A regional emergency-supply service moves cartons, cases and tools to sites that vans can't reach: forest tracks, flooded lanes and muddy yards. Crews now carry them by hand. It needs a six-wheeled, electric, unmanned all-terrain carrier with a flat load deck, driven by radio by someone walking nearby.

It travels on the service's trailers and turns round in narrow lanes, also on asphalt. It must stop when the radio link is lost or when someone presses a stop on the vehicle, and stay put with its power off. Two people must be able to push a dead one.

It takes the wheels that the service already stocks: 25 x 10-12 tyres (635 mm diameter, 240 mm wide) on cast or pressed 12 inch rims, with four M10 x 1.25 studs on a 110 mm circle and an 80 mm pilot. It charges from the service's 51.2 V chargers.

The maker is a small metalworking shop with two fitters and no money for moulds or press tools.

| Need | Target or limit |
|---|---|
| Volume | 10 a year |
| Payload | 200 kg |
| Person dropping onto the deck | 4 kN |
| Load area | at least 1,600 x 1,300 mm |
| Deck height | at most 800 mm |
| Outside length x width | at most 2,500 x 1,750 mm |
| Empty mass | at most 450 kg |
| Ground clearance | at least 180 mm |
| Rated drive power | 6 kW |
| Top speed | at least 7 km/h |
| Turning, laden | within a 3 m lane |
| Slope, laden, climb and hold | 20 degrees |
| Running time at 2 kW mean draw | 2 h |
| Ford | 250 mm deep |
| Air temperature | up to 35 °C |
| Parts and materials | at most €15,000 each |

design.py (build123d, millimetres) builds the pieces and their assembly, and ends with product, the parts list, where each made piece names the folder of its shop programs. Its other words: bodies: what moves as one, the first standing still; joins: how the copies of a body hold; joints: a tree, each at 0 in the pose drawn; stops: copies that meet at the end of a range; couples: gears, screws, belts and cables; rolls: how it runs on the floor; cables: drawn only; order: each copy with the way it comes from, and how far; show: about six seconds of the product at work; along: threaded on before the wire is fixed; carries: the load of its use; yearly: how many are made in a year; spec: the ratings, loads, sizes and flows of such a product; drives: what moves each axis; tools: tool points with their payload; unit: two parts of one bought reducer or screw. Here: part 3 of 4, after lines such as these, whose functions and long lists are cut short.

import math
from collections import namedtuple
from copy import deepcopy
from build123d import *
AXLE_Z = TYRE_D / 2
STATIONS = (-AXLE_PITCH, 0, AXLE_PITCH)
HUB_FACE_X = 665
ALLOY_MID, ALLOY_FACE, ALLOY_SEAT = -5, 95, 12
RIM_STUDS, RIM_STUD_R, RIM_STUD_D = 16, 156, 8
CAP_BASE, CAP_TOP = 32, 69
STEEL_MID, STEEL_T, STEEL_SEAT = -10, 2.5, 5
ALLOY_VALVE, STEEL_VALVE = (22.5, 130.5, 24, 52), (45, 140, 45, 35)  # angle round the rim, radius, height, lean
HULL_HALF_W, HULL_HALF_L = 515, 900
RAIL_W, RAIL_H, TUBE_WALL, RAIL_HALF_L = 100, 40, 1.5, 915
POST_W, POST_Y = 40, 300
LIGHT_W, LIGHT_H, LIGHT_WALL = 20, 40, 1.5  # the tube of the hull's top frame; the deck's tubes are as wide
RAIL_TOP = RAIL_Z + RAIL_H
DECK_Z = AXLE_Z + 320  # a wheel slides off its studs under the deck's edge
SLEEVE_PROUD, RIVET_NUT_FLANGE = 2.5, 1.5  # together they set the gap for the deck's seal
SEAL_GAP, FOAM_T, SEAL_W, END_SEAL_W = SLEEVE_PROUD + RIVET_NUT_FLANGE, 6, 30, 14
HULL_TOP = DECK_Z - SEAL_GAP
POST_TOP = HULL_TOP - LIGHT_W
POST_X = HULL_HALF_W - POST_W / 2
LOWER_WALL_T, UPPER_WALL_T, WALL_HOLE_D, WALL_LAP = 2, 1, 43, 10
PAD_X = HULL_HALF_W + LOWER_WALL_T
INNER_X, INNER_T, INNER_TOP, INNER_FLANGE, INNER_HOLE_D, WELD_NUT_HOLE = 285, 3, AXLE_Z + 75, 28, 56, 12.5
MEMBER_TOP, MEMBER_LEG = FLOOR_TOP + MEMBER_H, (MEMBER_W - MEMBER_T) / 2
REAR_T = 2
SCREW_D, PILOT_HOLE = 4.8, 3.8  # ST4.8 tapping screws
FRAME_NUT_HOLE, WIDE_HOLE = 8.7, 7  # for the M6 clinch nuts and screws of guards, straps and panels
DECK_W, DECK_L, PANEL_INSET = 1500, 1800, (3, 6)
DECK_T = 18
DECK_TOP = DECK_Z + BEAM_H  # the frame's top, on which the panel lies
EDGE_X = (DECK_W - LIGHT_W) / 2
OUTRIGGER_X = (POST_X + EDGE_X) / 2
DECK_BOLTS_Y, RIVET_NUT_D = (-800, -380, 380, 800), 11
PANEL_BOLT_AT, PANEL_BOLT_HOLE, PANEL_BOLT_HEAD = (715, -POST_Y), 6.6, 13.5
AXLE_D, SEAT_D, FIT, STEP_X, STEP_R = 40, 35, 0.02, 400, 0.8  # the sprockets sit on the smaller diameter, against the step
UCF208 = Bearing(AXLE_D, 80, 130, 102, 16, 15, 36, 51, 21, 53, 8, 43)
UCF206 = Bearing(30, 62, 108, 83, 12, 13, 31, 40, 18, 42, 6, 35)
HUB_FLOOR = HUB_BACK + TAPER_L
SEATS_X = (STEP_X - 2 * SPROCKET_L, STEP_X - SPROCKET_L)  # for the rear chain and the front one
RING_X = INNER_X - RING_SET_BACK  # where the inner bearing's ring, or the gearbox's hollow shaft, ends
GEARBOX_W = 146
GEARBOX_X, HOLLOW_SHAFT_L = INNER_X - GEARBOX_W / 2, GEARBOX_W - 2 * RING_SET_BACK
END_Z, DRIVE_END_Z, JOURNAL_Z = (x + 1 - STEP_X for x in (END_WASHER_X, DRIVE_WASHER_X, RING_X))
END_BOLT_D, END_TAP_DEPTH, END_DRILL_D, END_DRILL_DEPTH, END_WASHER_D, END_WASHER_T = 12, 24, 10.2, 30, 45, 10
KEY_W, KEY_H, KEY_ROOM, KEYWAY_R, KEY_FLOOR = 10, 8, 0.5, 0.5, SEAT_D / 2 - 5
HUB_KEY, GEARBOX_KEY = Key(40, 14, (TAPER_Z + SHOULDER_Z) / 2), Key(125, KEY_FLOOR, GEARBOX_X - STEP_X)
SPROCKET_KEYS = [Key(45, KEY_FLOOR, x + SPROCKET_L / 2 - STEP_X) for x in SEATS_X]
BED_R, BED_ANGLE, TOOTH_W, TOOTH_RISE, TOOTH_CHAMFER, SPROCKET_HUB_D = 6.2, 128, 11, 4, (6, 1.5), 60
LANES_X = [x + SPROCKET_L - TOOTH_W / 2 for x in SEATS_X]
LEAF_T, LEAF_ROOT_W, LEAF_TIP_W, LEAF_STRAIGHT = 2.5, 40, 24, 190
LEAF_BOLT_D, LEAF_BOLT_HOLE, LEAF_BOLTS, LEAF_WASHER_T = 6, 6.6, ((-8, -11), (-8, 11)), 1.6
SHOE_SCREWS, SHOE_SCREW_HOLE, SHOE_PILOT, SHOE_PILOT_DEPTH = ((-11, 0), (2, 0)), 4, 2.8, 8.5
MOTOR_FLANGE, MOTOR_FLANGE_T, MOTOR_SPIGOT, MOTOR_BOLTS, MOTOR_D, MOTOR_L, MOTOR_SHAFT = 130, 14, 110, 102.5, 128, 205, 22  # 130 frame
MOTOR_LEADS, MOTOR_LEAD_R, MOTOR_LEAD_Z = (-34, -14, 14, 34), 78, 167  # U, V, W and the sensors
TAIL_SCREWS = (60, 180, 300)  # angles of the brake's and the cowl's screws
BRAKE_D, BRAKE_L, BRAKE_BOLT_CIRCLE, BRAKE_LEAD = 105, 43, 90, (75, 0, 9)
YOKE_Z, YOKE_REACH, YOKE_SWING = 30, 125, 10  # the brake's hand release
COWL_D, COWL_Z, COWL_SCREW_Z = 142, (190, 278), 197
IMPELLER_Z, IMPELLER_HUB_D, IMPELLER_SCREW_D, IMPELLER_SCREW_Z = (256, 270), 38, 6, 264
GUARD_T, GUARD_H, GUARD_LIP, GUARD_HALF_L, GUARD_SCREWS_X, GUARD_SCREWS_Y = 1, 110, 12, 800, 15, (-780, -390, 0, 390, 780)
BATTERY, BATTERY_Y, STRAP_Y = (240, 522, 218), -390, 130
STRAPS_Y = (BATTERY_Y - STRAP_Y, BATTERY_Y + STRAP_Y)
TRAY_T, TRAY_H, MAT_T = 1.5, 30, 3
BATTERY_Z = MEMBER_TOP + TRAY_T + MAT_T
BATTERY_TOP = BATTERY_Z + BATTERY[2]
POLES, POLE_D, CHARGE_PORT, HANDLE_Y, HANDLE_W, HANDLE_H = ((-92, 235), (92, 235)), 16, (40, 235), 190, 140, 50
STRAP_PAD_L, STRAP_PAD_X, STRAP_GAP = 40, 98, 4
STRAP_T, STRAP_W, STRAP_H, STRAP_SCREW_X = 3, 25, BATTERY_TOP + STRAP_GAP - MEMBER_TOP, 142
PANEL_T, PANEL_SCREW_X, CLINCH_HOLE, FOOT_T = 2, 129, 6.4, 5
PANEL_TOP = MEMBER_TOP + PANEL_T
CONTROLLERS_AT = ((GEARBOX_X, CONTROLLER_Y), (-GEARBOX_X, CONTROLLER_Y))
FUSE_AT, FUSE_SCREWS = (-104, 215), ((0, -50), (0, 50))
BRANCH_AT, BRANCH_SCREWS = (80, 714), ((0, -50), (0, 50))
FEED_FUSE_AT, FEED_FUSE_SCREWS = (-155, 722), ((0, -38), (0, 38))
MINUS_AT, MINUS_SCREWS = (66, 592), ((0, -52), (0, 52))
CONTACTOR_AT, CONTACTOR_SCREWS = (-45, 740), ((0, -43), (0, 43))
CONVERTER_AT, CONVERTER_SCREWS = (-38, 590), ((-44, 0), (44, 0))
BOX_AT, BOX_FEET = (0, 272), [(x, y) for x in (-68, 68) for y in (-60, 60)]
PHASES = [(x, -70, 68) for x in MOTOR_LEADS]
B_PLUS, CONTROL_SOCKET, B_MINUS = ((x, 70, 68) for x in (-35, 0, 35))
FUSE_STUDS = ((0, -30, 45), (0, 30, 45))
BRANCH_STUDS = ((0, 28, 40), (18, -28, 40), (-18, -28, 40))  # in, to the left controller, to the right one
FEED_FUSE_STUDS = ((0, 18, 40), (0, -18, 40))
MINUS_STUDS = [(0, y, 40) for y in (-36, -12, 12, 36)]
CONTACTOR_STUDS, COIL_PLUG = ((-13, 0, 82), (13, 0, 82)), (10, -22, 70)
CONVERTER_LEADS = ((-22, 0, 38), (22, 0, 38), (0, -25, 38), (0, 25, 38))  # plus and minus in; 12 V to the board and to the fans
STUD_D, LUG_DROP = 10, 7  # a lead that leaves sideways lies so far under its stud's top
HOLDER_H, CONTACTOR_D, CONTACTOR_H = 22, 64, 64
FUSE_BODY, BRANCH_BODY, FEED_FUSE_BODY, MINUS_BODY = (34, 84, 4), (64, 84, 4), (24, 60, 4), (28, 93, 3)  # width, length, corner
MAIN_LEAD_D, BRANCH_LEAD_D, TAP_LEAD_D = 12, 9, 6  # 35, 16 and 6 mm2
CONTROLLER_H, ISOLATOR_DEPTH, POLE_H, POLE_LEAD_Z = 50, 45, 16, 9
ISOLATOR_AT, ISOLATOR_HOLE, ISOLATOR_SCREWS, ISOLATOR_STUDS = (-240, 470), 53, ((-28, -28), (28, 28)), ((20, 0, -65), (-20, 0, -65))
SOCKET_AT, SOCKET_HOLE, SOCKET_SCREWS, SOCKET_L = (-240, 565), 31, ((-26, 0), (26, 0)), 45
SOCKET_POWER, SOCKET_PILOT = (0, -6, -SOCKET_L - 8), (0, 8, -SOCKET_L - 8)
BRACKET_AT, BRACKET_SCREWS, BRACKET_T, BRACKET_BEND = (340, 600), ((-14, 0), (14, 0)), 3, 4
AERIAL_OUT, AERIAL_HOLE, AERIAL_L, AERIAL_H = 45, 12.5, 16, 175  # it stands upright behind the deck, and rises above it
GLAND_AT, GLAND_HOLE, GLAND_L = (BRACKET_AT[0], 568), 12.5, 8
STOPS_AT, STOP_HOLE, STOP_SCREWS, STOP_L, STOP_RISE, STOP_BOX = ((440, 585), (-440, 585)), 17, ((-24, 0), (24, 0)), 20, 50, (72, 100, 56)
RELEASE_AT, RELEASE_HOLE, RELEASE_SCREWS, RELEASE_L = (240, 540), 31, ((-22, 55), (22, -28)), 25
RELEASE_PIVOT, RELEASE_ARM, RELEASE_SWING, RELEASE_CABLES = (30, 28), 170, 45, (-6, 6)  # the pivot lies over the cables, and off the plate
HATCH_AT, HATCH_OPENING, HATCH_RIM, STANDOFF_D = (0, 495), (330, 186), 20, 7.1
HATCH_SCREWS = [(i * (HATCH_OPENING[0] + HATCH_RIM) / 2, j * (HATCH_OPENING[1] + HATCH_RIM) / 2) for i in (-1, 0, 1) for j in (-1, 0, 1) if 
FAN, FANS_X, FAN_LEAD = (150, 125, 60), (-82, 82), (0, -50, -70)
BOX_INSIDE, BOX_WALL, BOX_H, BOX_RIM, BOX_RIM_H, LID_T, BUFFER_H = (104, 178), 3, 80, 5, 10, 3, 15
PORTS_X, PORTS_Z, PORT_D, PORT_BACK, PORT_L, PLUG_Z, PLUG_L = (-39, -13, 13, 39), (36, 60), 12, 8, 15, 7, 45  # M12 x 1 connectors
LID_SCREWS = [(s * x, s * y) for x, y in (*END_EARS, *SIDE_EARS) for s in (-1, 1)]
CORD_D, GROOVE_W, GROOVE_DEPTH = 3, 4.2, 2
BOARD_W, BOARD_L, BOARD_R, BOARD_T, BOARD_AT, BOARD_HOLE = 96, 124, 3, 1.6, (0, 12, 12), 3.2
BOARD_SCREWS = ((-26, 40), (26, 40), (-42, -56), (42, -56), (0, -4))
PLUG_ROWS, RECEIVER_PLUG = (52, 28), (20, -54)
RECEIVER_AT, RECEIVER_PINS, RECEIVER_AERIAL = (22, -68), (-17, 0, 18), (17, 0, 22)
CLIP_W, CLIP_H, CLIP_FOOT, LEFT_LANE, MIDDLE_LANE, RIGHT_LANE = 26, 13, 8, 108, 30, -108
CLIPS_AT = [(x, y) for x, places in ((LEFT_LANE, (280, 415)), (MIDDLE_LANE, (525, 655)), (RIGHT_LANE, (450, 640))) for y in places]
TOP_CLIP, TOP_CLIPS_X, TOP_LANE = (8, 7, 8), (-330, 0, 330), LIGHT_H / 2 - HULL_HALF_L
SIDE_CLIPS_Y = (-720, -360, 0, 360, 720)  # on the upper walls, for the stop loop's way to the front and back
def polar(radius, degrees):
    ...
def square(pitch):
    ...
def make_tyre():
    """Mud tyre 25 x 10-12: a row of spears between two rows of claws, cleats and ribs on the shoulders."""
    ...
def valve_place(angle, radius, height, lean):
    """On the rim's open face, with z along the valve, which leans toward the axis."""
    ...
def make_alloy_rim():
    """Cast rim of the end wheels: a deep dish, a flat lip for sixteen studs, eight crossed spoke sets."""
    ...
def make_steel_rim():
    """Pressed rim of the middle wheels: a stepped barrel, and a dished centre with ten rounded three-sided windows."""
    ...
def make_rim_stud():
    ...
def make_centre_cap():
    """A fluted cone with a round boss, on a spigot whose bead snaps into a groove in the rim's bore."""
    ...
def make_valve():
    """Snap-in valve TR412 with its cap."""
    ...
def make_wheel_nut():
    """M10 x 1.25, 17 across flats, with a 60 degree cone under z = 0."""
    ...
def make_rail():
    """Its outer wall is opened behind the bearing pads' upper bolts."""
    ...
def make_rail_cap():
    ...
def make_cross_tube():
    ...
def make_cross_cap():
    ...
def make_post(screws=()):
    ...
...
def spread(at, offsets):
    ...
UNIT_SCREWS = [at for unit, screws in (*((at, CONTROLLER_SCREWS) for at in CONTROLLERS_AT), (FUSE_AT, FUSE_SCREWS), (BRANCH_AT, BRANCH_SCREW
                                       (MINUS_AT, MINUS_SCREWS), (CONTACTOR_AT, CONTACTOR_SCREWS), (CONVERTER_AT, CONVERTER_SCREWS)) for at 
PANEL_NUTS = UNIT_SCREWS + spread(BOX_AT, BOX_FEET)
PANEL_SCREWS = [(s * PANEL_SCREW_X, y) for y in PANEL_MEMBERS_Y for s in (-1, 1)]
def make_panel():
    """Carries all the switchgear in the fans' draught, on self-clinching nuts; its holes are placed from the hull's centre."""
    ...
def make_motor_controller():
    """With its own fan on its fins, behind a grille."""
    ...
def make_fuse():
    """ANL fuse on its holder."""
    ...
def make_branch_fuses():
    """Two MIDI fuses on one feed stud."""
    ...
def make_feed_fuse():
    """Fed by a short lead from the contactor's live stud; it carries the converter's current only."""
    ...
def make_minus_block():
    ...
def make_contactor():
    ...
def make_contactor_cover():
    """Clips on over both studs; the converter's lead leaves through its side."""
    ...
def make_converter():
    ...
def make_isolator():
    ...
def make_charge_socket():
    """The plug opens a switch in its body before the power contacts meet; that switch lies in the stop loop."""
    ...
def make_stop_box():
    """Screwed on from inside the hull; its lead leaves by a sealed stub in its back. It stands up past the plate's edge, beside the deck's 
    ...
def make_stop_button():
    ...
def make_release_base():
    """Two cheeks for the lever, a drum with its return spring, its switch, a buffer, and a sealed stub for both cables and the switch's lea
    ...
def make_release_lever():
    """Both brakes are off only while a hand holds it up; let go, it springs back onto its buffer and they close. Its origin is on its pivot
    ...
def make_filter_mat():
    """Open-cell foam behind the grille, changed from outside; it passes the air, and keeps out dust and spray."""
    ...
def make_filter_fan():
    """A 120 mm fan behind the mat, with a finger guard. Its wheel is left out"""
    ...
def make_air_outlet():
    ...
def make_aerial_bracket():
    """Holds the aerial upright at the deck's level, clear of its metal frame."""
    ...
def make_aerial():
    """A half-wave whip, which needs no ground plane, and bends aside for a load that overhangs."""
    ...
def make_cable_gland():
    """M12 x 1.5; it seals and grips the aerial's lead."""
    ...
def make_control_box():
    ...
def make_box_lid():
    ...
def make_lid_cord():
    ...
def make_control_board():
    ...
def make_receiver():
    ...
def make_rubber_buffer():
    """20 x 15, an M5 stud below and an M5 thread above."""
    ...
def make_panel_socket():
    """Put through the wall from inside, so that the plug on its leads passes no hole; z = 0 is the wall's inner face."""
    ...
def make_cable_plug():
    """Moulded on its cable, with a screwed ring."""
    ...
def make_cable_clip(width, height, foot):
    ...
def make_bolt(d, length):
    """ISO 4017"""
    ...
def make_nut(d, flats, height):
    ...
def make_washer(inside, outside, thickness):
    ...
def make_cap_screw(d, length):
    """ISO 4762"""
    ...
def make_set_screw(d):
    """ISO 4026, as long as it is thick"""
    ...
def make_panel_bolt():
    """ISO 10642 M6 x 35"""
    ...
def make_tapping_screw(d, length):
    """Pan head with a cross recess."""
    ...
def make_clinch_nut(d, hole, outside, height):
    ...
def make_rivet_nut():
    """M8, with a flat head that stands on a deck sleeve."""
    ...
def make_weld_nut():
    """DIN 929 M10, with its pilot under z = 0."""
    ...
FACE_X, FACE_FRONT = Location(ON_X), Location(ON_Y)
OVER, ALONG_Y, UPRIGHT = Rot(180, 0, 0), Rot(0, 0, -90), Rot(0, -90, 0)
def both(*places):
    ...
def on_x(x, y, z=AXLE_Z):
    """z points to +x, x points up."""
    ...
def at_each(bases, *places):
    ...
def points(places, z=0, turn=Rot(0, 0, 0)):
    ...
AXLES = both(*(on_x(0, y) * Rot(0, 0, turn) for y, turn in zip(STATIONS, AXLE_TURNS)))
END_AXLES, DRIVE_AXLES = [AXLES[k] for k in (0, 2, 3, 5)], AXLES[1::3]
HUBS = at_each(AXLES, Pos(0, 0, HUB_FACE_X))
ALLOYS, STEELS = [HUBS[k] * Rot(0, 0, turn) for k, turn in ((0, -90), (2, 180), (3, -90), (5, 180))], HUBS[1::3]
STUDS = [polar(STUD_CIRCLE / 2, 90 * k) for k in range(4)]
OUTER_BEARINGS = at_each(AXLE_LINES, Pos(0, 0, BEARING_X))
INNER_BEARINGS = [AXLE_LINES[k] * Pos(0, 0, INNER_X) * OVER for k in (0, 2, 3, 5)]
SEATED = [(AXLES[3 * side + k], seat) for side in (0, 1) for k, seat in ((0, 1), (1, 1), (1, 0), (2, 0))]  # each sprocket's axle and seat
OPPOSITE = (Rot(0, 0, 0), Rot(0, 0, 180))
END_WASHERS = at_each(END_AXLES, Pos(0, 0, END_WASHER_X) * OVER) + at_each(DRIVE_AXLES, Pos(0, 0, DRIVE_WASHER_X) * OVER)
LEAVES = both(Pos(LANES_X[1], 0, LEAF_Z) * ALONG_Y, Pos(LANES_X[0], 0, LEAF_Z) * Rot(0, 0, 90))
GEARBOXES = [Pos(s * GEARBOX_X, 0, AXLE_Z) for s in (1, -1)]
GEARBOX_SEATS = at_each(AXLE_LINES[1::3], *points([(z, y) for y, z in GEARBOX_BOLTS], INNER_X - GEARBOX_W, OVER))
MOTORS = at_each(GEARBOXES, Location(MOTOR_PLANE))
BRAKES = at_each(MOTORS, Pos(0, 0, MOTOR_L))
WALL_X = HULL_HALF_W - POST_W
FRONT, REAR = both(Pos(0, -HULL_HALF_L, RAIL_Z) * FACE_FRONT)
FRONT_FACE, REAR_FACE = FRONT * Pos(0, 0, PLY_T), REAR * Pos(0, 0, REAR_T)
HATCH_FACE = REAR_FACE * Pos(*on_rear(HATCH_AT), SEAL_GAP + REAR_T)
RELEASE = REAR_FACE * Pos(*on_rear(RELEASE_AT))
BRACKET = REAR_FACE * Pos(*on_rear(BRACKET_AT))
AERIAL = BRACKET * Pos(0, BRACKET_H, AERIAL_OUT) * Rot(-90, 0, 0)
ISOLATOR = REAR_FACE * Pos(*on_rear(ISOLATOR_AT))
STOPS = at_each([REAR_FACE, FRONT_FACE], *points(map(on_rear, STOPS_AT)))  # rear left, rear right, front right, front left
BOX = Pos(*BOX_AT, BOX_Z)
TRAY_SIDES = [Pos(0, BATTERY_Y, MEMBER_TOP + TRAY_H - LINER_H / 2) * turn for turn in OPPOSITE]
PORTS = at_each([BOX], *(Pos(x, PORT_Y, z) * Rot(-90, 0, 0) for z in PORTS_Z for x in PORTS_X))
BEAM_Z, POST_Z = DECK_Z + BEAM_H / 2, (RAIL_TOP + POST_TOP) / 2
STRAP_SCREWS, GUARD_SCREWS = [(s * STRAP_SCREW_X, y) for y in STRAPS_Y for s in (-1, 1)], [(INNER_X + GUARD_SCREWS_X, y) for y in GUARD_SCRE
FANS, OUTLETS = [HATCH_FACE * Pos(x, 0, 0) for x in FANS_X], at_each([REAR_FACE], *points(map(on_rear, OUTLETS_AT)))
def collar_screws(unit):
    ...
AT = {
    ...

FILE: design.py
    "Side seal": both(Pos(POST_X, 0, HULL_TOP)),
    "End seal": both(Pos(0, HULL_HALF_L - LIGHT_W / 2, HULL_TOP)),
    "Deck side tube": both(Pos(EDGE_X, 0, BEAM_Z) * ALONG_Y),
    "Deck end tube": both(Pos(0, (DECK_L - LIGHT_W) / 2, BEAM_Z)),
    "Stringer": both(Pos(POST_X, 0, BEAM_Z) * ALONG_Y),
    "Bearer": both(Pos(0, POST_Y, BEAM_Z)),
    "Outrigger": both(*(Pos(OUTRIGGER_X, s * POST_Y, BEAM_Z) for s in (-1, 1))),
    "Panel sleeve": both(Pos(*PANEL_BOLT_AT, BEAM_Z) * UPRIGHT),
    "Deck panel": [Pos(0, 0, DECK_TOP)],
    "Panel bolt with thread lock": both(Pos(*PANEL_BOLT_AT, DECK_TOP + DECK_T)),
    "Rivet nut": both(*(Pos(POST_X, y, DECK_Z) for y in DECK_BOLTS_Y)),
    "Deck bolt with thread lock": both(*(Pos(POST_X, y, POST_TOP - SLEEVE_PROUD) * OVER for y in DECK_BOLTS_Y)),
    "End axle": at_each(END_AXLES, Pos(0, 0, STEP_X)),
    "Drive axle": at_each(DRIVE_AXLES, Pos(0, 0, STEP_X)),
    "Sprocket key": [axle * turn * Pos(KEY_FLOOR, 0, STEP_X + SPROCKET_KEYS[seat].middle) for axle, seat in SEATED for turn in OPPOSITE],
    "Gearbox key": at_each(DRIVE_AXLES, *(turn * Pos(KEY_FLOOR, 0, STEP_X + GEARBOX_KEY.middle) for turn in OPPOSITE)),
    "Hub key": at_each(AXLES, Pos(HUB_KEY.floor, 0, STEP_X + HUB_KEY.middle)),
    "Axle sprocket": [axle * Pos(0, 0, LANES_X[seat]) for axle, seat in SEATED],
    "Long spacer": [axle * Pos(0, 0, x) for axle, x in zip(END_AXLES, 2 * SEATS_X)],
    "Short spacer": at_each(AXLES, Pos(0, 0, RING_X)),
    "End washer": END_WASHERS,
    "End bolt with thread lock": at_each(END_WASHERS, Pos(0, 0, END_WASHER_T)),
    "V-ring": at_each(AXLES, Pos(0, 0, PAD_X)),
    "Outer bearing housing": OUTER_BEARINGS,
    "Outer bearing ring": OUTER_BEARINGS,
    "Outer collar set screw": at_each(OUTER_BEARINGS, *collar_screws(UCF208)),
    "Outer bearing washer": at_each(OUTER_BEARINGS, *points(square(UCF208.bolts), UCF208.flange)),
    "Outer bearing bolt with thread lock": at_each(OUTER_BEARINGS, *points(square(UCF208.bolts), UCF208.flange + 2.5)),
    "Inner bearing housing": INNER_BEARINGS,
    "Inner bearing ring": INNER_BEARINGS,
    "Inner collar set screw": at_each(INNER_BEARINGS, *collar_screws(UCF206)),
    "Inner bearing washer": at_each(INNER_BEARINGS, *points(square(UCF206.bolts), UCF206.flange)),
    "Inner bearing bolt with thread lock": at_each(INNER_BEARINGS, *points(square(UCF206.bolts), UCF206.flange + 2)),
    "Hub": HUBS,
    "Hub nut": at_each(HUBS, Pos(0, 0, HUB_FLOOR)),
    "Wheel stud": at_each(HUBS, *points(STUDS)),
    "Alloy rim": ALLOYS,
    "Steel rim": STEELS,
    "Rim stud": at_each(ALLOYS, *points([polar(RIM_STUD_R, (k + 0.5) * 360 / RIM_STUDS) for k in range(RIM_STUDS)], ALLOY_FACE)),
    "Centre cap": at_each(ALLOYS, Pos(0, 0, CAP_BASE)),
    "Valve": at_each(ALLOYS, valve_place(*ALLOY_VALVE)) + at_each(STEELS, valve_place(*STEEL_VALVE)),
    "Wheel nut": at_each(ALLOYS, *points(STUDS, ALLOY_SEAT)) + at_each(STEELS, *points(STUDS, STEEL_SEAT)),
    "Tyre": [on_x(s * (HUB_FACE_X + (ALLOY_MID if y else STEEL_MID)), s * y) for s in (1, -1) for y in STATIONS],  # all treads point forward
    "Chain": both(Pos(LANES_X[1], 0, AXLE_Z) * Rot(0, 0, 180) * FACE_X, Pos(LANES_X[0], 0, AXLE_Z) * FACE_X),
    "Tensioner leaf": LEAVES,
    "Tensioner shoe": at_each(LEAVES, SHOE_SEAT),
    "Shoe screw": at_each(at_each(LEAVES, LEAF_TIP), *points(SHOE_SCREWS, 0, OVER)),
    "Leaf washer": at_each(LEAVES, *points(LEAF_BOLTS, LEAF_T)),

    "Leaf bolt with thread lock": at_each(LEAVES, *points(LEAF_BOLTS, LEAF_T + LEAF_WASHER_T)),
    "Gearbox case": GEARBOXES,
    "Gearbox output": at_each(DRIVE_AXLES, Pos(0, 0, GEARBOX_X)),
    "Gearbox input": MOTORS,
    "Motor stator": MOTORS,
    "Motor rotor": MOTORS,
    "Motor screw with thread lock": at_each(MOTORS, *points(square(MOTOR_BOLTS), MOTOR_FLANGE_T)),
    "Brake body": BRAKES,
    "Brake disc": BRAKES,
    "Brake yoke": at_each(BRAKES, Pos(0, 0, YOKE_Z)),
    "Brake screw with thread lock": at_each(BRAKES, *points([polar(BRAKE_BOLT_CIRCLE / 2, angle) for angle in TAIL_SCREWS], BRAKE_L)),
    "Fan impeller": MOTORS,
    "Impeller set screw with thread lock": at_each(MOTORS, Pos(-(MOTOR_SHAFT - FIT) / 2 - IMPELLER_SCREW_D, 0, IMPELLER_SCREW_Z) * UPRIGHT),
    "Fan cowl": MOTORS,
    "Cowl screw with locking patch": at_each(MOTORS, *(Location(radial(angle)) * Pos(0, COWL_SCREW_Z, COWL_D / 2) for angle in TAIL_SCREWS)),
    "Gearbox washer": GEARBOX_SEATS,
    "Gearbox screw with thread lock": at_each(GEARBOX_SEATS, Pos(0, 0, 2)),
    "Chain guard": both(Pos(INNER_X, 0, INNER_TOP)),
    "Guard screw with thread lock": both(*points(GUARD_SCREWS, INNER_TOP + GUARD_T)),
    "Battery mat": [Pos(0, BATTERY_Y, MEMBER_TOP + TRAY_T)],
    "Tray liner": at_each(TRAY_SIDES, *(Pos(BATTERY[0] / 2, s * STRAP_Y) * FACE_X for s in (-1, 1)), Pos(0, -BATTERY[1] / 2) * FACE_FRONT),
    "Battery": [Pos(0, BATTERY_Y, BATTERY_Z)],
    "Pole boot": points(spread((0, BATTERY_Y), POLES), BATTERY_TOP),
    "Battery strap": [Pos(0, y, MEMBER_TOP) for y in STRAPS_Y],
    "Strap pad": points([(s * STRAP_PAD_X, y) for y in STRAPS_Y for s in (-1, 1)], BATTERY_TOP),
    "Strap screw with thread lock": points(STRAP_SCREWS, MEMBER_TOP + STRAP_T),
    "Power panel": [Pos(0, 0, MEMBER_TOP)],
    "Panel screw with thread lock": points(PANEL_SCREWS, PANEL_TOP),
    "Panel clinch nut": points(PANEL_NUTS, MEMBER_TOP, OVER),
    "Unit screw with locking patch": points(UNIT_SCREWS, PANEL_TOP + FOOT_T) + at_each([BOX], *points(BOX_FEET, FOOT_T)),
    "Motor controller": points(CONTROLLERS_AT, PANEL_TOP),
    "Main fuse": [Pos(*FUSE_AT, PANEL_TOP)],
    "Branch fuses": [Pos(*BRANCH_AT, PANEL_TOP)],
    "Converter fuse": [Pos(*FEED_FUSE_AT, PANEL_TOP)],
    "Minus block": [Pos(*MINUS_AT, PANEL_TOP)],
    "Contactor": [Pos(*CONTACTOR_AT, PANEL_TOP)],
    "Main fuse cover": [Pos(*FUSE_AT, PANEL_TOP + HOLDER_H)],
    "Branch fuse cover": [Pos(*BRANCH_AT, PANEL_TOP + HOLDER_H)],
    "Converter fuse cover": [Pos(*FEED_FUSE_AT, PANEL_TOP + HOLDER_H)],
    "Minus block cover": [Pos(*MINUS_AT, PANEL_TOP + HOLDER_H)],
    "Contactor cover": [Pos(*CONTACTOR_AT, PANEL_TOP + CONTACTOR_H)],
    "Terminal boot": [*at_each(points(CONTROLLERS_AT, PANEL_TOP), *(Pos(x, y, CONTROLLER_H) for x, y, _ in (*PHASES[:3], B_PLUS, B_MINUS))),
                      *(ISOLATOR * Pos(x, y, -ISOLATOR_DEPTH) * OVER for x, y, _ in ISOLATOR_STUDS)],
    "Converter": [Pos(*CONVERTER_AT, PANEL_TOP)],
    "Rear clinch nut": at_each([REAR], *points(REAR_NUTS + BRACKET_NUTS, 0, OVER)),
    "Rear screw with locking patch": at_each([REAR_FACE], *points(REAR_NUTS, FOOT_T), *points(BRACKET_NUTS, BRACKET_T), *points(ISOLATOR_HOLES))
                                     + at_each([REAR], *points(STOP_HOLES, 0, OVER)),
    "Isolator": [ISOLATOR],
    "Charge socket": [REAR_FACE * Pos(*on_rear(SOCKET_AT))],
    "Stop box": STOPS,
    "Stop button": at_each(STOPS, Pos(0, STOP_RISE, STOP_BOX[2])),
    "Front stop washer": at_each([FRONT], *points(STOP_HOLES, 0, OVER)),
    "Front stop screw with locking patch": at_each([FRONT], *points(STOP_HOLES, -1, OVER)),
    "Release base": [RELEASE],
    "Release lever": [RELEASE * Pos(0, *RELEASE_PIVOT)],
    "Aerial bracket": [BRACKET],
    "Aerial": [AERIAL],
    "Aerial nut": [AERIAL * Pos(0, 0, -BRACKET_T) * OVER],
    "Cable gland": [REAR_FACE * Pos(*on_rear(GLAND_AT))],
    "Gland nut": [REAR * Pos(*on_rear(GLAND_AT)) * OVER],
    "Hatch stand-off": at_each([REAR], *points([on_rear(HATCH_AT, p) for p in HATCH_SCREWS])),
    "Hatch seal": [REAR_FACE * Pos(*on_rear(HATCH_AT))],
    "Hatch": [HATCH_FACE * Pos(0, 0, -REAR_T)],
    "Hatch screw with locking patch": at_each([HATCH_FACE], *points(HATCH_SCREWS)),
    "Filter fan": FANS,
    "Fan mat": FANS,
    "Rubber buffer": points(spread(BOX_AT, BOX_FEET), PANEL_TOP),
    "Control box": [BOX],
    "Panel socket": PORTS[:-1],
    "Aerial socket": PORTS[-1:],
    "Socket nut": at_each(PORTS, Pos(0, 0, BOX_WALL)),
    "Cable plug": at_each(PORTS[:-1], Pos(0, 0, PLUG_Z)),
    "Aerial plug": at_each(PORTS[-1:], Pos(0, 0, PLUG_Z)),
    "Control board": [BOX * Pos(*BOARD_AT)],
    "Board screw": at_each([BOX * Pos(*BOARD_AT)], *points(BOARD_SCREWS, BOARD_T)),
    "Radio receiver": [BOX * Pos(*RECEIVER_AT, BOX_WALL)],
    "Lid cord": [BOX * Pos(0, 0, BOX_H - GROOVE_DEPTH + CORD_D / 2 - 0.1)],
    "Box lid": [BOX * Pos(0, 0, BOX_H)],
    "Lid screw": at_each([BOX], *points(LID_SCREWS, BOX_H + LID_T)),
    "Cable clip": points(CLIPS_AT, PANEL_TOP),
    "Small cable clip": points([(x, TOP_LANE) for x in TOP_CLIPS_X], POST_TOP, ALONG_Y * OVER),
    "Side cable clip": both(*(Pos(WALL_X - UPPER_WALL_T, y, STOPS_AT[0][1]) * UPRIGHT for y in SIDE_CLIPS_Y)),
}


def placed(name, piece):
    return [place * piece for place in AT[name]]


if __name__ == "__main__":
    assembly = Compound(children=[
        *placed("Floor", make_floor()),  # Floor
        *placed("Runner", make_runner()),  # Runner
        *placed("Middle runner", make_middle_runner()),  # Middle runner
        *placed("Runner cap", make_runner_cap()),  # Runner cap
        *placed("Cross tube", make_cross_tube()),  # Cross tube
        *placed("Cross tube cap", make_cross_cap()),  # Cross tube cap
        *placed("Rail", make_rail()),  # Rail
        *placed("Rail cap", make_rail_cap()),  # Rail cap
        *placed("Post", make_post()),  # Post
        *placed("Rear post", make_rear_post()),  # Rear post
        *placed("Top side tube", make_top_side()),  # Top side tube
        *placed("Top end tube", make_top_end()),  # Top end tube
        *placed("Deck sleeve", make_deck_sleeve()),  # Deck sleeve
        *placed("Lower wall", make_lower_wall()),  # Lower wall
        *placed("Upper wall", make_upper_wall()),  # Upper wall
        *placed("Air outlet", make_air_outlet()),  # Air outlet
        *placed("Outlet mat", make_filter_mat()),  # Outlet mat
        *placed("Bearing pad", make_bearing_pad()),  # Bearing pad
        *placed("Inner rail", make_inner_rail()),  # Inner rail
        *placed("Weld nut", make_weld_nut()),  # Weld nut
        *placed("End rib", make_end_rib()),  # End rib
        *placed("Battery member", make_battery_member()),  # Battery member
        *placed("Floor member", make_floor_member()),  # Floor member
        *placed("Panel member", make_panel_member()),  # Panel member
        *placed("Frame clinch nut", make_clinch_nut(6, FRAME_NUT_HOLE, 11, 4)),  # Frame clinch nut
        *placed("Battery tray", make_battery_tray()),  # Battery tray
        *placed("Tensioner seat", make_tensioner_seat()),  # Tensioner seat
        *placed("Drain valve", make_drain_valve()),  # Drain valve
        *placed("Front plate", make_front_plate()),  # Front plate
        *placed("Rear plate", make_rear_plate()),  # Rear plate
        *placed("Rear plate screw", make_tapping_screw(SCREW_D, 13)),  # Rear plate screw
        *placed("Notch seal", make_notch_seal()),  # Notch seal
        *placed("Side seal", make_side_seal()),  # Side seal
        *placed("End seal", make_end_seal()),  # End seal
        *placed("Deck side tube", make_deck_side()),  # Deck side tube
        *placed("Deck end tube", make_deck_end()),  # Deck end tube
        *placed("Stringer", make_stringer()),  # Stringer
        *placed("Bearer", make_bearer()),  # Bearer
        *placed("Outrigger", make_outrigger()),  # Outrigger
        *placed("Panel sleeve", make_panel_sleeve()),  # Panel sleeve
        *placed("Deck panel", make_deck_panel()),  # Deck panel
        *placed("Panel bolt with thread lock", make_panel_bolt()),  # Panel bolt with thread lock
        *placed("Rivet nut", make_rivet_nut()),  # Rivet nut
        *placed("Deck bolt with thread lock", make_bolt(8, 40)),  # Deck bolt with thread lock
        *placed("End axle", make_end_axle()),  # End axle
        *placed("Drive axle", make_drive_axle()),  # Drive axle
        *placed("Sprocket key", make_key(SPROCKET_KEYS[0])),  # Sprocket key
        *placed("Gearbox key", make_key(GEARBOX_KEY)),  # Gearbox key
        *placed("Hub key", make_key(HUB_KEY)),  # Hub key
        *placed("Axle sprocket", make_axle_sprocket()),  # Axle sprocket
        *placed("Long spacer", make_long_spacer()),  # Long spacer
        *placed("Short spacer", make_short_spacer()),  # Short spacer
        *placed("End washer", make_end_washer()),  # End washer
        *placed("End bolt with thread lock", make_bolt(END_BOLT_D, 30)),  # End bolt with thread lock
        *placed("V-ring", make_v_ring()),  # V-ring
        *placed("Outer bearing housing", make_bearing_housing(UCF208)),  # Outer bearing housing
        *placed("Outer bearing ring", make_bearing_ring(UCF208)),  # Outer bearing ring
        *placed("Outer collar set screw", make_set_screw(UCF208.screw_d)),  # Outer collar set screw
        *placed("Outer bearing washer", make_washer(15, 28, 2.5)),  # Outer bearing washer
        *placed("Outer bearing bolt with thread lock", make_bolt(14, 35)),  # Outer bearing bolt with thread lock
        *placed("Inner bearing housing", make_bearing_housing(UCF206)),  # Inner bearing housing
        *placed("Inner bearing ring", make_bearing_ring(UCF206)),  # Inner bearing ring
        *placed("Inner collar set screw", make_set_screw(UCF206.screw_d)),  # Inner collar set screw
        *placed("Inner bearing washer", make_washer(10.5, 20, 2)),  # Inner bearing washer
        *placed("Inner bearing bolt with thread lock", make_bolt(10, 30)),  # Inner bearing bolt with thread lock
        *placed("Hub", make_hub()),  # Hub
        *placed("Hub nut", make_hub_nut()),  # Hub nut
        *placed("Wheel stud", make_wheel_stud()),  # Wheel stud
        *placed("Alloy rim", make_alloy_rim()),  # Alloy rim
        *placed("Steel rim", make_steel_rim()),  # Steel rim
        *placed("Rim stud", make_rim_stud()),  # Rim stud
        *placed("Centre cap", make_centre_cap()),  # Centre cap
        *placed("Valve", make_valve()),  # Valve
        *placed("Wheel nut", make_wheel_nut()),  # Wheel nut
        *placed("Tyre", make_tyre()),  # Tyre
        *placed("Chain", make_chain()),  # Chain
        *placed("Tensioner leaf", make_tensioner_leaf()),  # Tensioner leaf
        *placed("Tensioner shoe", make_tensioner_shoe()),  # Tensioner shoe
        *placed("Shoe screw", make_tapping_screw(3.5, 9.5)),  # Shoe screw
        *placed("Leaf washer", make_washer(6.4, 12, LEAF_WASHER_T)),  # Leaf washer
        *placed("Leaf bolt with thread lock", make_bolt(LEAF_BOLT_D, 10)),  # Leaf bolt with thread lock
        *placed("Gearbox case", make_gearbox_case()),  # Gearbox case
        *placed("Gearbox output", make_gearbox_output()),  # Gearbox output
        *placed("Gearbox input", make_gearbox_input()),  # Gearbox input
        *placed("Motor stator", make_motor_case()),  # Motor stator
        *placed("Motor rotor", make_motor_rotor()),  # Motor rotor
        *placed("Motor screw with thread lock", make_cap_screw(8, 30)),  # Motor screw with thread lock
        *placed("Brake body", make_brake_body()),  # Brake body
        *placed("Brake disc", make_brake_disc()),  # Brake disc
        *placed("Brake yoke", make_brake_yoke()),  # Brake yoke
        *placed("Brake screw with thread lock", make_cap_screw(5, 55)),  # Brake screw with thread lock
        *placed("Fan impeller", make_impeller()),  # Fan impeller
        *placed("Impeller set screw with thread lock", make_set_screw(IMPELLER_SCREW_D)),  # Impeller set screw with thread lock
        *placed("Fan cowl", make_cowl()),  # Fan cowl
        *placed("Cowl screw with locking patch", make_cap_screw(5, 12)),  # Cowl screw with locking patch
        *placed("Gearbox washer", make_washer(10.5, 20, 2)),  # Gearbox washer
        *placed("Gearbox screw with thread lock", make_cap_screw(10, 160)),  # Gearbox screw with thread lock
        *placed("Chain guard", make_chain_guard()),  # Chain guard
        *placed("Guard screw with thread lock", make_cap_screw(6, 12)),  # Guard screw with thread lock
        *placed("Battery mat", make_battery_mat()),  # Battery mat
        *placed("Tray liner", make_tray_liner()),  # Tray liner
        *placed("Battery", make_battery()),  # Battery
        *placed("Pole boot", make_pole_boot()),  # Pole boot
        *placed("Battery strap", make_battery_strap()),  # Battery strap
        *placed("Strap pad", make_strap_pad()),  # Strap pad
        *placed("Strap screw with thread lock", make_cap_screw(6, 12)),  # Strap screw with thread lock
        *placed("Power panel", make_panel()),  # Power panel
        *placed("Panel screw with thread lock", make_cap_screw(6, 12)),  # Panel screw with thread lock
        *placed("Panel clinch nut", make_clinch_nut(5, CLINCH_HOLE, 8.7, 2)),  # Panel clinch nut
        *placed("Unit screw with locking patch", make_cap_screw(5, 12)),  # Unit screw with locking patch
        *placed("Motor controller", make_motor_controller()),  # Motor controller
        *placed("Main fuse", make_fuse()),  # Main fuse
        *placed("Branch fuses", make_branch_fuses()),  # Branch fuses
        *placed("Converter fuse", make_feed_fuse()),  # Converter fuse
        *placed("Minus block", make_minus_block()),  # Minus block
        *placed("Contactor", make_contactor()),  # Contactor
        *placed("Main fuse cover", make_cover(FUSE_BODY, FUSE_STUDS)),  # Main fuse cover
        *placed("Branch fuse cover", make_cover(BRANCH_BODY, BRANCH_STUDS)),  # Branch fuse cover
        *placed("Converter fuse cover", make_cover(FEED_FUSE_BODY, FEED_FUSE_STUDS)),  # Converter fuse cover
        *placed("Minus block cover", make_cover(MINUS_BODY, MINUS_STUDS)),  # Minus block cover
        *placed("Contactor cover", make_contactor_cover()),  # Contactor cover
        *placed("Terminal boot", make_terminal_boot()),  # Terminal boot
        *placed("Converter", make_converter()),  # Converter
        *placed("Rear clinch nut", make_clinch_nut(5, CLINCH_HOLE, 8.7, 2)),  # Rear clinch nut
        *placed("Rear screw with locking patch", make_cap_screw(5, 12)),  # Rear screw with locking patch
        *placed("Isolator", make_isolator()),  # Isolator
        *placed("Charge socket", make_charge_socket()),  # Charge socket
        *placed("Stop box", make_stop_box()),  # Stop box
        *placed("Stop button", make_stop_button()),  # Stop button
        *placed("Front stop washer", make_washer(5.3, 10, 1)),  # Front stop washer
        *placed("Front stop screw with locking patch", make_cap_screw(5, 20)),  # Front stop screw with locking patch
        *placed("Release base", make_release_base()),  # Release base
        *placed("Release lever", make_release_lever()),  # Release lever
        *placed("Aerial bracket", make_aerial_bracket()),  # Aerial bracket
        *placed("Aerial", make_aerial()),  # Aerial
        *placed("Aerial nut", make_nut(12, 18, 6)),  # Aerial nut
        *placed("Cable gland", make_cable_gland()),  # Cable gland
        *placed("Gland nut", make_nut(12, 17, 5)),  # Gland nut
        *placed("Hatch stand-off", make_washer(5, STANDOFF_D, REAR_T + SEAL_GAP)),  # Hatch stand-off
        *placed("Hatch seal", make_hatch_seal()),  # Hatch seal
        *placed("Hatch", make_hatch()),  # Hatch
        *placed("Hatch screw with locking patch", make_cap_screw(5, 12)),  # Hatch screw with locking patch
        *placed("Filter fan", make_filter_fan()),  # Filter fan
        *placed("Fan mat", make_filter_mat()),  # Fan mat
        *placed("Rubber buffer", make_rubber_buffer()),  # Rubber buffer
        *placed("Control box", make_control_box()),  # Control box
        *placed("Panel socket", make_panel_socket()),  # Panel socket
        *placed("Aerial socket", make_panel_socket()),  # Aerial socket
        *placed("Socket nut", make_nut(PORT_D, 16, 3)),  # Socket nut
        *placed("Cable plug", make_cable_plug()),  # Cable plug
        *placed("Aerial plug", make_cable_plug()),  # Aerial plug
        *placed("Control board", make_control_board()),  # Control board
        *placed("Board screw", make_tapping_screw(2.9, 9.5)),  # Board screw
        *placed("Radio receiver", make_receiver()),  # Radio receiver
        *placed("Lid cord", make_lid_cord()),  # Lid cord
        *placed("Box lid", make_box_lid()),  # Box lid
        *placed("Lid screw", make_tapping_screw(2.9, 13)),  # Lid screw
        *placed("Cable clip", make_cable_clip(CLIP_W, CLIP_H, CLIP_FOOT)),  # Cable clip
        *placed("Small cable clip", make_cable_clip(*TOP_CLIP)),  # Small cable clip
        *placed("Side cable clip", make_cable_clip(*TOP_CLIP)),  # Side cable clip
    ])


# ================================================================ cables
def spot(name, point=(0, 0, 0), k=0):
    """A point of a piece, as it lies in the vehicle."""
    return (AT[name][k] * Pos(*point)).position


def cable(d, colour, *corners, bend=3.3, ends=("hull", "hull")):
    """Straight runs through the corners, joined by bends of so many diameters' radius."""
    corners = [Vector(c) for c in corners]
    ways = [(b - a).normalized() for a, b in zip(corners, corners[1:])]
    through = [(ends[0], corners[0], ways[0])]
    for corner, a, b in zip(corners[1:], ways, ways[1:]):
        lead = bend * d * math.tan(math.radians(a.get_angle(b)) / 2)
        through += [("hull", corner - a * lead, a), ("hull", corner + b * lead, b)] if lead > 0.01 else [("hull", corner, a)]
    through.append((ends[1], corners[-1], ways[-1]))
    return {"d": d, "finish": f"{colour} rubber", "through": [[body, [round(v, 2) for v in p], [round(v, 4) for v in w]] for body, p, w in through]}


def level(point, z):
    return point.X, point.Y, z


def ahead(point, y):
    return point.X, y, point.Z


def arch(d, colour, start, end, z):
    """Up from one terminal, across at this height, and down onto the other."""
    return cable(d, colour, start, level(start, z), level(end, z), end)


def lane(d, x, *places):
    """Corners on the panel, under its clips."""
    return [(x, y, PANEL_TOP + d / 2 + 0.2) for y in places]


def power_cables():
    main, branch = MAIN_LEAD_D, BRANCH_LEAD_D
    plus, minus = (spot("Battery", (x, y + POLE_D / 2, BATTERY[2] + POLE_LEAD_Z)) for x, y in POLES)
    fuse_in, fuse_out = (spot("Main fuse", at) for at in FUSE_STUDS)
    switch_in, switch_out = (spot("Isolator", at) for at in ISOLATOR_STUDS)  # the stud that stays live is the farther from the hatch
    tap, fused = (spot("Converter fuse", at) for at in FEED_FUSE_STUDS)
    live, switched = (spot("Contactor", at) for at in CONTACTOR_STUDS)
    feed, to_left, to_right = (spot("Branch fuses", at) for at in BRANCH_STUDS)
    returns = [spot("Minus block", at) for at in MINUS_STUDS]
    (left_plus, left_minus), (right_plus, right_minus) = ([spot("Motor controller", at, k) for at in (B_PLUS, B_MINUS)] for k in (0, 1))
    feed_plus, feed_minus = (spot("Converter", at) for at in CONVERTER_LEADS[:2])
    port, socket = spot("Battery", (*CHARGE_PORT, BATTERY[2] + 14)), spot("Charge socket", SOCKET_POWER)
    live_lug, back, charge = live - (STUD_D / 2, 0, LUG_DROP), LEFT_LANE - 6, LEFT_LANE + 7
    return [
        cable(main, "red", plus, ahead(plus, -100), level(fuse_in, plus.Z), fuse_in),
        cable(main, "red", fuse_out, level(fuse_out, 365), (RIGHT_LANE, 330, 365), *lane(main, RIGHT_LANE, 410, 700), (RIGHT_LANE, 700, switch_in.Z), ahead(switch_in, 745), switch_in),
        cable(main, "red", switch_out, ahead(switch_out, 775), level(live, 420), live),
        cable(TAP_LEAD_D, "red", live_lug, level(tap, live_lug.Z), tap),
        arch(main, "red", switched, feed, 395),
        cable(main, "black", minus, ahead(minus, -70), *lane(main, back, 150, 480), (back, 480, 360), level(returns[0], 360), returns[0]),
        arch(branch, "red", to_left, left_plus, 375), arch(branch, "black", returns[2], left_minus, 400),
        arch(branch, "red", to_right, right_plus, 425), arch(branch, "black", returns[3], right_minus, 375),
        arch(4, "red", fused, feed_plus, 330), arch(4, "black", returns[1], feed_minus, 330),
        cable(9, "orange", port, level(port, 535), (charge, -75, 535), *lane(9, charge, 170, 580), (charge, 580, socket.Z), ahead(socket, 770), socket),
    ]


def motor_cables():
    ends = [(spot("Motor stator", (MOTOR_LEAD_R, y, MOTOR_LEAD_Z), k), spot("Motor controller", at, k)) for k in (0, 1) for y, at in zip(MOTOR_LEADS, PHASES)]
    return [cable(d, colour, a, ahead(a, 425), level(b, 375), b) for (a, b), (d, colour) in zip(ends, 2 * [(9, "yellow"), (9, "green"), (9, "blue"), (5, "grey")])]


def signal_cables():
    plugs = [(port * Pos(0, 0, PLUG_Z + PLUG_L)).position for port in PORTS]
    right_brake, left_brake, to_coil, to_stops, right_control, left_control, supply, to_aerial = plugs
    coil, aerial, gland = spot("Contactor", COIL_PLUG), spot("Aerial", (0, 0, -AERIAL_L)), spot("Cable gland")
    twelve, to_fans = (spot("Converter", at) for at in CONVERTER_LEADS[2:])
    fans = [spot("Filter fan", FAN_LEAD, k) for k in (0, 1)]
    switch_in, switch_out = (spot("Release base", (0, y, -RELEASE_L)) for y in (-9, 9))
    stop_in, stop_out, second_in, second_out = (spot("Stop box", (x, y, -STOP_L), k) for x, y, k in ((4, 0, 0), (-4, 0, 0), (0, 4, 1), (0, -4, 1)))
    left_in, left_out, right_in, right_out = (spot("Stop box", (x, 0, -STOP_L), k) for x, k in ((4, 3), (-4, 3), (4, 2), (-4, 2)))  # at the front
    pilot = spot("Charge socket", SOCKET_PILOT)
    high, beside = POST_TOP - 3.2, WALL_X - UPPER_WALL_T - 3.2
    return [
        *(cable(5, "black", plug, ahead(plug, 460), (plug.X, 460, 465), level(end, 465), end)
          for plug, end in ((left_brake, spot("Brake body", BRAKE_LEAD, 0)), (right_brake, spot("Brake body", BRAKE_LEAD, 1)))),
        *(cable(5, "grey", plug, ahead(plug, 435), (plug.X, 435, 385), level(end, 385), end)
          for plug, end in ((left_control, spot("Motor controller", CONTROL_SOCKET, 0)), (right_control, spot("Motor controller", CONTROL_SOCKET, 1)))),
        cable(6, "red", supply, ahead(supply, 450), level(twelve, supply.Z), twelve),
        cable(5, "black", to_coil, ahead(to_coil, 440), *lane(5, MIDDLE_LANE - 8, 490, 690), (MIDDLE_LANE - 8, 690, 372), level(coil, 372), coil),
        cable(5, "black", to_aerial, ahead(to_aerial, 455), *lane(5, MIDDLE_LANE, 505, 775), (MIDDLE_LANE, 775, gland.Z), ahead(gland, 850), level(aerial, gland.Z), aerial),
        cable(6, "yellow", to_stops, ahead(to_stops, 440), *lane(6, MIDDLE_LANE + 8, 490, 790), (MIDDLE_LANE + 8, 790, 500), ahead(switch_in, 845), switch_in),
        cable(6, "yellow", switch_out, ahead(switch_out, 845), (340, 800, 545), ahead(stop_in, 845), stop_in),
        cable(6, "yellow", stop_out, ahead(stop_out, 840), (beside, 780, stop_out.Z), (beside, -780, stop_out.Z), ahead(left_in, -840), left_in),
        cable(6, "yellow", left_out, ahead(left_out, -840), (380, TOP_LANE, high), (-380, TOP_LANE, high), ahead(right_in, -840), right_in),
        cable(6, "yellow", right_out, ahead(right_out, -840), (-beside, -780, right_out.Z), (-beside, 780, right_out.Z), ahead(second_in, 840), second_in),
        cable(6, "yellow", second_out, ahead(second_out, 810), ahead(pilot, 810), pilot),
        cable(5, "red", to_fans, level(to_fans, fans[1].Z), ahead(fans[1], 800), fans[1]),
        cable(5, "red", fans[1] + (5, 5, 0), fans[0] + (-5, 5, 0)),
    ]

def box_leads():
    """Each socket's own leads go to a plug on the board; the aerial's to the receiver."""
    pins, plug = spot("Radio receiver", RECEIVER_PINS), spot("Control board", (*RECEIVER_PLUG, BOARD_T))
    ends = [*(spot("Control board", (x, y, BOARD_T)) for y in PLUG_ROWS for x in PORTS_X)][:-1] + [spot("Radio receiver", RECEIVER_AERIAL)]
    backs = [(port * Pos(0, 0, -PORT_BACK)).position for port in PORTS]
    return [*(cable(3, "black", back, level(end, back.Z), end) for back, end in zip(backs, ends)),
            *(arch(1.4, colour, pins + (x, 0, 0), plug + (x, 0, 0), pins.Z + 16 - x) for x, colour in ((-2.5, "orange"), (0, "red"), (2.5, "brown")))]


def release_cables():
    """A Bowden cable from the release lever to each brake's yoke."""
    cables = []
    for k, (side, x, turn) in enumerate(zip(("left", "right"), RELEASE_CABLES, (600, 520))):
        nipple, stub = spot("Release lever", (x, -RELEASE_PIVOT[0], -4)), spot("Release base", (x, 0, -RELEASE_L))
        stop, yoke = spot("Fan cowl", (YOKE_REACH, 0, COWL_Z[1] - 4), k), spot("Brake yoke", (YOKE_REACH, 0, 2.5), k)
        cables.append(cable(5, "black", nipple, ahead(stub, HULL_HALF_L), ahead(stub, 740), ahead(stop, turn), stop, yoke, bend=20, ends=("release lever", f"{side} brake yoke")))
    return cables


# ================================================================ bodies, joins and order
def every(*names):
    return [f"{name}-{k + 1}" for name in names for k in range(len(AT[name]))]


def place_of(copy):
    name, _, number = copy.rpartition("-")
    return AT[name][int(number) - 1]


def nearest(name, point):
    return min(every(name), key=lambda copy: (place_of(copy).position - point).length)


def joined(name, other, how, count=1):
    """Each copy of name with the nearest copies of the other piece."""
    away = lambda a, b: (place_of(a).position - place_of(b).position).length
    return [[a, b, how] for a in every(name) for b in sorted(every(other), key=lambda b: away(a, b))[:count]]


def turning_with(line, reach, *names):
    """The copies that lie on the same side as this axis, and within reach of it."""
    local = lambda copy: (line.inverse() * place_of(copy)).position
    return [copy for copy in every(*names) if local(copy).Z > 0 and math.hypot(local(copy).X, local(copy).Y) < reach]


def put(names, way=(0, 0, 1), travel=60, only=slice(None), then=None):
    """Steps for these pieces, one for each direction; way is in the piece's own coordinates. Several names are the parts of one bought unit."""
    steps = {}
    for copies in list(zip(*(every(name) for name in names.split(" + "))))[only]:
        toward = tuple(round(v, 3) + 0.0 for v in (Rot(*place_of(copies[0]).orientation) * Pos(*way)).position)
        steps.setdefault(toward, []).extend(copies)
    if then:
        return [{"put": copies, "path": [[v * travel for v in toward], list(then)]} for toward, copies in steps.items()]
    return [{"put": copies, "from": list(toward), "travel": travel} for toward, copies in steps.items()]


def put_each(copies, way, travel):
    """One step for each of these copies; way is in its own coordinates."""
    return [step for copy in copies for name, _, number in [copy.rpartition("-")] for step in put(name, way, travel, one(int(number) - 1))]


def one(k):
    return slice(k, k + 1)


def group(name, steps, way, travel, then=None):
    entry = {"path": [[v * travel for v in way], list(then)]} if then else {"from": list(way), "travel": travel}
    return [{"group": name, "steps": steps}, {"put": [f"@{name}"], **entry}]


UP, DOWN, OUT = (0, 0, 1), (0, 0, -1), (0, 0, 500)
SIDE_NAMES, SIGNS = ("left", "right"), (1, -1)
WHEELS = ("left front wheel", "left middle wheel", "left rear wheel", "right rear wheel", "right middle wheel", "right front wheel")
ON_AXLE = ("End axle", "Drive axle", "Sprocket key", "Gearbox key", "Hub key", "Axle sprocket", "Long spacer", "Short spacer", "End washer", "End bolt with thread lock", "V-ring",
           "Outer bearing ring", "Outer collar set screw", "Inner bearing ring", "Inner collar set screw", "Gearbox output",
           "Hub", "Hub nut", "Wheel stud", "Alloy rim", "Steel rim", "Rim stud", "Centre cap", "Valve", "Wheel nut", "Tyre")
RUNNERS, MEMBERS = every("Runner", "Middle runner"), ("Battery member", "Floor member", "Panel member")
RIMS = ("Alloy rim-1", "Steel rim-1", "Alloy rim-2", "Alloy rim-3", "Steel rim-2", "Alloy rim-4")


def wheel_steps(k):
    """The wheel is fitted whole."""
    side = [SIGNS[k // 3], 0, 0]
    steps = [{"put": [RIMS[k]]}]
    if studs := turning_with(AXLES[k], 170, "Rim stud"):
        steps.append({"put": studs, "from": side, "travel": 20})
    steps += put_each(turning_with(AXLES[k], 170, "Valve"), DOWN, 50)
    return group(WHEELS[k], [*steps, {"put": [f"Tyre-{k + 1}"], "from": side, "travel": 300}], side, 300)


def host_of(nut):
    """The inner rail or cross member that a nut sits on."""
    at = place_of(nut).position
    return nearest("Inner rail", at) if abs(at.X) > INNER_X else min(every("Battery member", "Panel member"), key=lambda member: abs(place_of(member).position.Y - at.Y))


def with_nuts(host, way, travel, then=None):
    """The nuts are pressed in or welded on before the piece is welded into the hull."""
    clinched, welded = ([nut for nut in every(name) if host_of(nut) == host] for name in ("Frame clinch nut", "Weld nut"))
    steps = [{"put": [host]}, *([{"put": welded, "from": list(way), "travel": 30}] if welded else []), {"put": clinched, "from": list(DOWN), "travel": 10}]
    return group(f"{host} with its nuts".lower(), steps, way, travel, then)


def outermost(copies):
    return sorted(copies, key=lambda copy: -abs(place_of(copy).position.X))


def axle_steps(k):
    """One arm feeds the keyed axle in through the wall; the other brings each sprocket to its tip, the outer one first."""
    side, on_it = SIGNS[k // 3], lambda *names: turning_with(AXLES[k], 30, *names)
    axle, keys = on_it("End axle", "Drive axle"), on_it("Sprocket key")
    spacer = [copy for copy in on_it("Long spacer") if abs(place_of(copy).position.X) > SEATS_X[0] + 1]
    tip = STEP_X + (DRIVE_END_Z if k % 3 == 1 else END_Z)
    steps = group(f"axle {k + 1}", [{"put": axle}, *put_each(spacer, DOWN, 170), *put_each(keys, (1, 0, 0), 20)], (side, 0, 0), 430)
    for sprocket in outermost(on_it("Axle sprocket")):
        at = place_of(sprocket).position
        past_flange = 15 if abs(at.X) < SEATS_X[1] else 0
        past_twin = 115 if past_flange and not spacer else 0
        drawn_back = [side * round(abs(at.X) + TOOTH_W / 2 + 2 - tip + (0 if past_twin else past_flange)), 0, 0]
        path = [move for move in ([0, -side * past_twin, 0], [side * past_flange, 0, 0], list(OUT)) if any(move)]
        steps.append({"put": [sprocket], "path": path, "aside": dict.fromkeys(axle + spacer + keys, drawn_back)})
    return steps


def tensioner_steps(k):
    """The shoe is screwed to its leaf on the bench."""
    return group(f"tensioner {k + 1}", [*put("Tensioner leaf", only=one(k)), *put("Tensioner shoe", travel=30, only=one(k)), *put("Shoe screw", travel=20, only=slice(2 * k, 2 * k + 2))], UP, 450)


def drive_steps(k):
    """Built up on the bench, lowered into the middle of the hull, and slid onto its axle."""
    return group(f"{SIDE_NAMES[k]} drive unit", [
        *put("Gearbox case + Gearbox output + Gearbox input", only=one(k)),
        *put("Motor stator + Motor rotor", travel=80, only=one(k)),
        *put("Motor screw with thread lock", travel=260, only=slice(4 * k, 4 * k + 4)),
        *put("Brake body + Brake disc + Brake yoke", travel=80, only=one(k)),
        *put("Brake screw with thread lock", travel=80, only=slice(3 * k, 3 * k + 3)),
        *put("Fan impeller", only=one(k)), *put("Impeller set screw with thread lock", only=one(k)), *put("Fan cowl", travel=100, only=one(k)),
        *put("Cowl screw with locking patch", travel=30, only=slice(3 * k, 3 * k + 3)),
    ], (-SIGNS[k], 0, 0), GEARBOX_W + 5, OUT)


ORDER = [
    # the welded hull
    {"put": ["Floor-1"]},
    *(step for k, runner in enumerate(RUNNERS) for step in group(f"runner {k + 1}", [{"put": [runner]}, *put("Runner cap", travel=30, only=slice(2 * k, 2 * k + 2))], DOWN, 60)),
    *put("Cross tube", (0, -1, 0)), *put("Cross tube cap"),
    *(step for member in every("Battery member", "Panel member") for step in with_nuts(member, UP, 200)), *put("Floor member", DOWN, 200), *put("Battery tray", travel=200),
    *(step for rail, sign in zip(every("Inner rail"), SIGNS) for step in with_nuts(rail, (sign, 0, 0), 30, OUT)),
    *put("End rib", travel=40, then=OUT), *put("Tensioner seat", (1, 0, 0), 30, then=OUT), *put("Rail", travel=150), *put("Rail cap"),
    *put("Lower wall"), *put("Bearing pad"),
    *put("Rear post", (1, 0, 0)), *put("Post", (1, 0, 0)), *put("Top side tube"), *put("Top end tube"), *put("Deck sleeve", (1, 0, 0)),
    # painted, it takes its upper walls, which are slid in leaning and stood up
    *({"put": [wall], "turn": {"at": [sign * (WALL_X - UPPER_WALL_T), 0, RAIL_TOP], "axis": [0, sign, 0], "angle": -21}, "from": [0, -1, 0], "travel": 2 * RAIL_HALF_L + 30}
      for wall, sign in zip(every("Upper wall"), SIGNS)),
    *put("Drain valve", travel=30), *put("Small cable clip", travel=20, then=(0, -100, 0)), *put("Side cable clip", travel=20, then=OUT),
    *(step for k in range(4) for step in tensioner_steps(k)), *put("Leaf washer"), *put("Leaf bolt with thread lock"),
    # axles; the outer bearings float on their bolts until the inner ones and the gearboxes are fast, and the collars are locked last
    *(step for k in range(6) for step in axle_steps(k)),
    *put("V-ring", travel=150), *put("Outer bearing housing + Outer bearing ring", travel=150), *put("Outer bearing washer"), *put("Outer bearing bolt with thread lock"),
    *put("Long spacer", DOWN, 115, slice(0, 4, 2), OUT), *put("Short spacer", DOWN, 165, then=OUT),
    *put("Inner bearing housing + Inner bearing ring", then=OUT), *put("Inner bearing washer", then=OUT), *put("Inner bearing bolt with thread lock", then=OUT),
    *({**step, "path": [step["path"][0], [0, 70, 0], list(OUT)]} for step in put("Gearbox key", (1, 0, 0), 12, then=OUT)),
    *drive_steps(0), *drive_steps(1), *put("Gearbox washer", travel=10, then=OUT), *(step for k in (0, 1) for step in put("Gearbox screw with thread lock", travel=170, only=slice(4 * k, 4 * k + 4), then=OUT)),
    *put("End washer", travel=20, then=OUT), *put("End bolt with thread lock", travel=40, then=OUT),
    *put("Outer collar set screw", travel=15), *put("Inner collar set screw", travel=15),
    # electrics
    *group("power panel", [*put("Power panel"), *put("Panel clinch nut", travel=10), *put("Cable clip")], UP, 400), *put("Panel screw with thread lock", travel=400),
    *(step for name in ("Motor controller", "Main fuse", "Branch fuses", "Converter fuse", "Minus block", "Contactor + Contactor cover", "Converter", "Rubber buffer") for step in put(name, travel=400)),
    *group("control box", [*put("Control box"), *put("Panel socket", DOWN, 30, then=OUT), *put("Aerial socket", DOWN, 30, then=OUT), *put("Socket nut"),
                           *put("Radio receiver", travel=90), *put("Control board", travel=90), *put("Board screw", travel=90),
                           *put("Lid cord"), *put("Box lid"), *put("Lid screw")], UP, 400),
    *put("Unit screw with locking patch", travel=400), *put("Cable plug", travel=15, then=OUT), *put("Aerial plug", travel=15, then=OUT), *put("Terminal boot", only=slice(-2)),
    *(step for name in ("Main fuse", "Branch fuse", "Converter fuse", "Minus block") for step in put(f"{name} cover", travel=400)),
    # chains and battery
    *put("Chain guard", travel=300), *put("Guard screw with thread lock", travel=300),
    {"put": every("Chain"), "in_place": "opened"},  # each is closed by a connecting link, drawn as an outer link
    *put("Battery mat", travel=400), *put("Tray liner", DOWN, 40), *put("Battery", travel=400), *put("Pole boot"),
    *put("Strap pad", travel=200), *put("Battery strap", travel=400), *put("Strap screw with thread lock", travel=400),
    # end plates
    *group("rear plate", [*put("Rear plate"), *put("Rear clinch nut"), *put("Hatch stand-off", DOWN), *put("Isolator", DOWN), *put("Charge socket"),
                          *put("Stop box + Stop button", only=slice(2)), *put("Release base + Release lever"), *put("Aerial bracket"), *put("Rear screw with locking patch"), *put("Terminal boot", only=slice(-2, None)),
                          *put("Cable gland"), *put("Gland nut"), *put("Aerial"), *put("Aerial nut", travel=30), *put("Air outlet + Outlet mat")], (0, 1, 0), 120),
    *put("Rear plate screw"),
    *group("front plate", [*put("Front plate"), *put("Stop box + Stop button", only=slice(2, None)), *put("Front stop washer"), *put("Front stop screw with locking patch")], (0, -1, 0), 120),
    *put("Hatch seal"),
    *group("hatch", [*put("Hatch"), *put("Filter fan + Fan mat", travel=90)], (0, 1, 0), 120), *put("Hatch screw with locking patch"),
    *({"put": [seal], "from": [0, math.copysign(1, place_of(seal).position.Y), 0], "travel": 30} for seal in every("Notch seal")),
    # deck
    *put("Side seal"), *put("End seal"),
    *group("deck", [*(step for name in ("Deck end tube", "Stringer", "Bearer", "Deck side tube", "Outrigger") for step in put(name, travel=120)), *put("Panel sleeve", (1, 0, 0), 120),
                    *put("Rivet nut", DOWN), *put("Deck panel"), *put("Panel bolt with thread lock")], UP, 100),
    *(step for k, sign in enumerate(SIGNS) for step in put("Deck bolt with thread lock", travel=45, only=slice(4 * k, 4 * k + 4), then=(300 * sign, 0, 0))),
    # hubs and wheels
    *put("Hub key", (1, 0, 0), 20),
    *(step for k in range(6) for step in group(f"hub {k + 1}", [*put("Hub", only=one(k)), *put("Wheel stud", DOWN, 100, slice(4 * k, 4 * k + 4))], (SIGNS[k // 3], 0, 0), 200)),
    *put("Hub nut", travel=150),
    *(step for k in range(6) for step in wheel_steps(k)),
    *put("Wheel nut", travel=150), *put("Centre cap", travel=100),
]

JOINS = [
    # MIG welds of the hull; long seams in sheet are stitched, and then closed with seam sealer
    *joined("Cross tube", "Floor", "weld"), *joined("Cross tube cap", "Cross tube", "weld"), *joined("Rail", "Cross tube", "weld", 2), *joined("Rail cap", "Rail", "weld"),
    *joined("Cross tube cap", "Rail", "weld"),
    *joined("Inner rail", "Floor", "weld"), *joined("Battery member", "Battery tray", "weld"),
    *(join for name in MEMBERS for join in (*joined(name, "Inner rail", "weld", 2), *joined(name, "Floor", "weld"))),
    *joined("End rib", "Inner rail", "weld"), *joined("End rib", "Floor", "weld"),
    *([runner, "Floor-1", "weld"] for runner in RUNNERS), *([cap, RUNNERS[k // 2], "weld"] for k, cap in enumerate(every("Runner cap"))),
    *([nut, host_of(nut), "weld"] for nut in every("Weld nut")), *joined("Rail", "Floor", "weld"),
    *joined("Tensioner seat", "Inner rail", "weld"), *joined("Tensioner seat", "Floor", "weld"),
    *joined("Lower wall", "Rail", "weld"), *joined("Lower wall", "Floor", "weld"), *joined("Bearing pad", "Lower wall", "weld"),
    *joined("Rear post", "Rail", "weld"), *joined("Post", "Rail", "weld"), *joined("Rear post", "Top side tube", "weld"), *joined("Post", "Top side tube", "weld"),
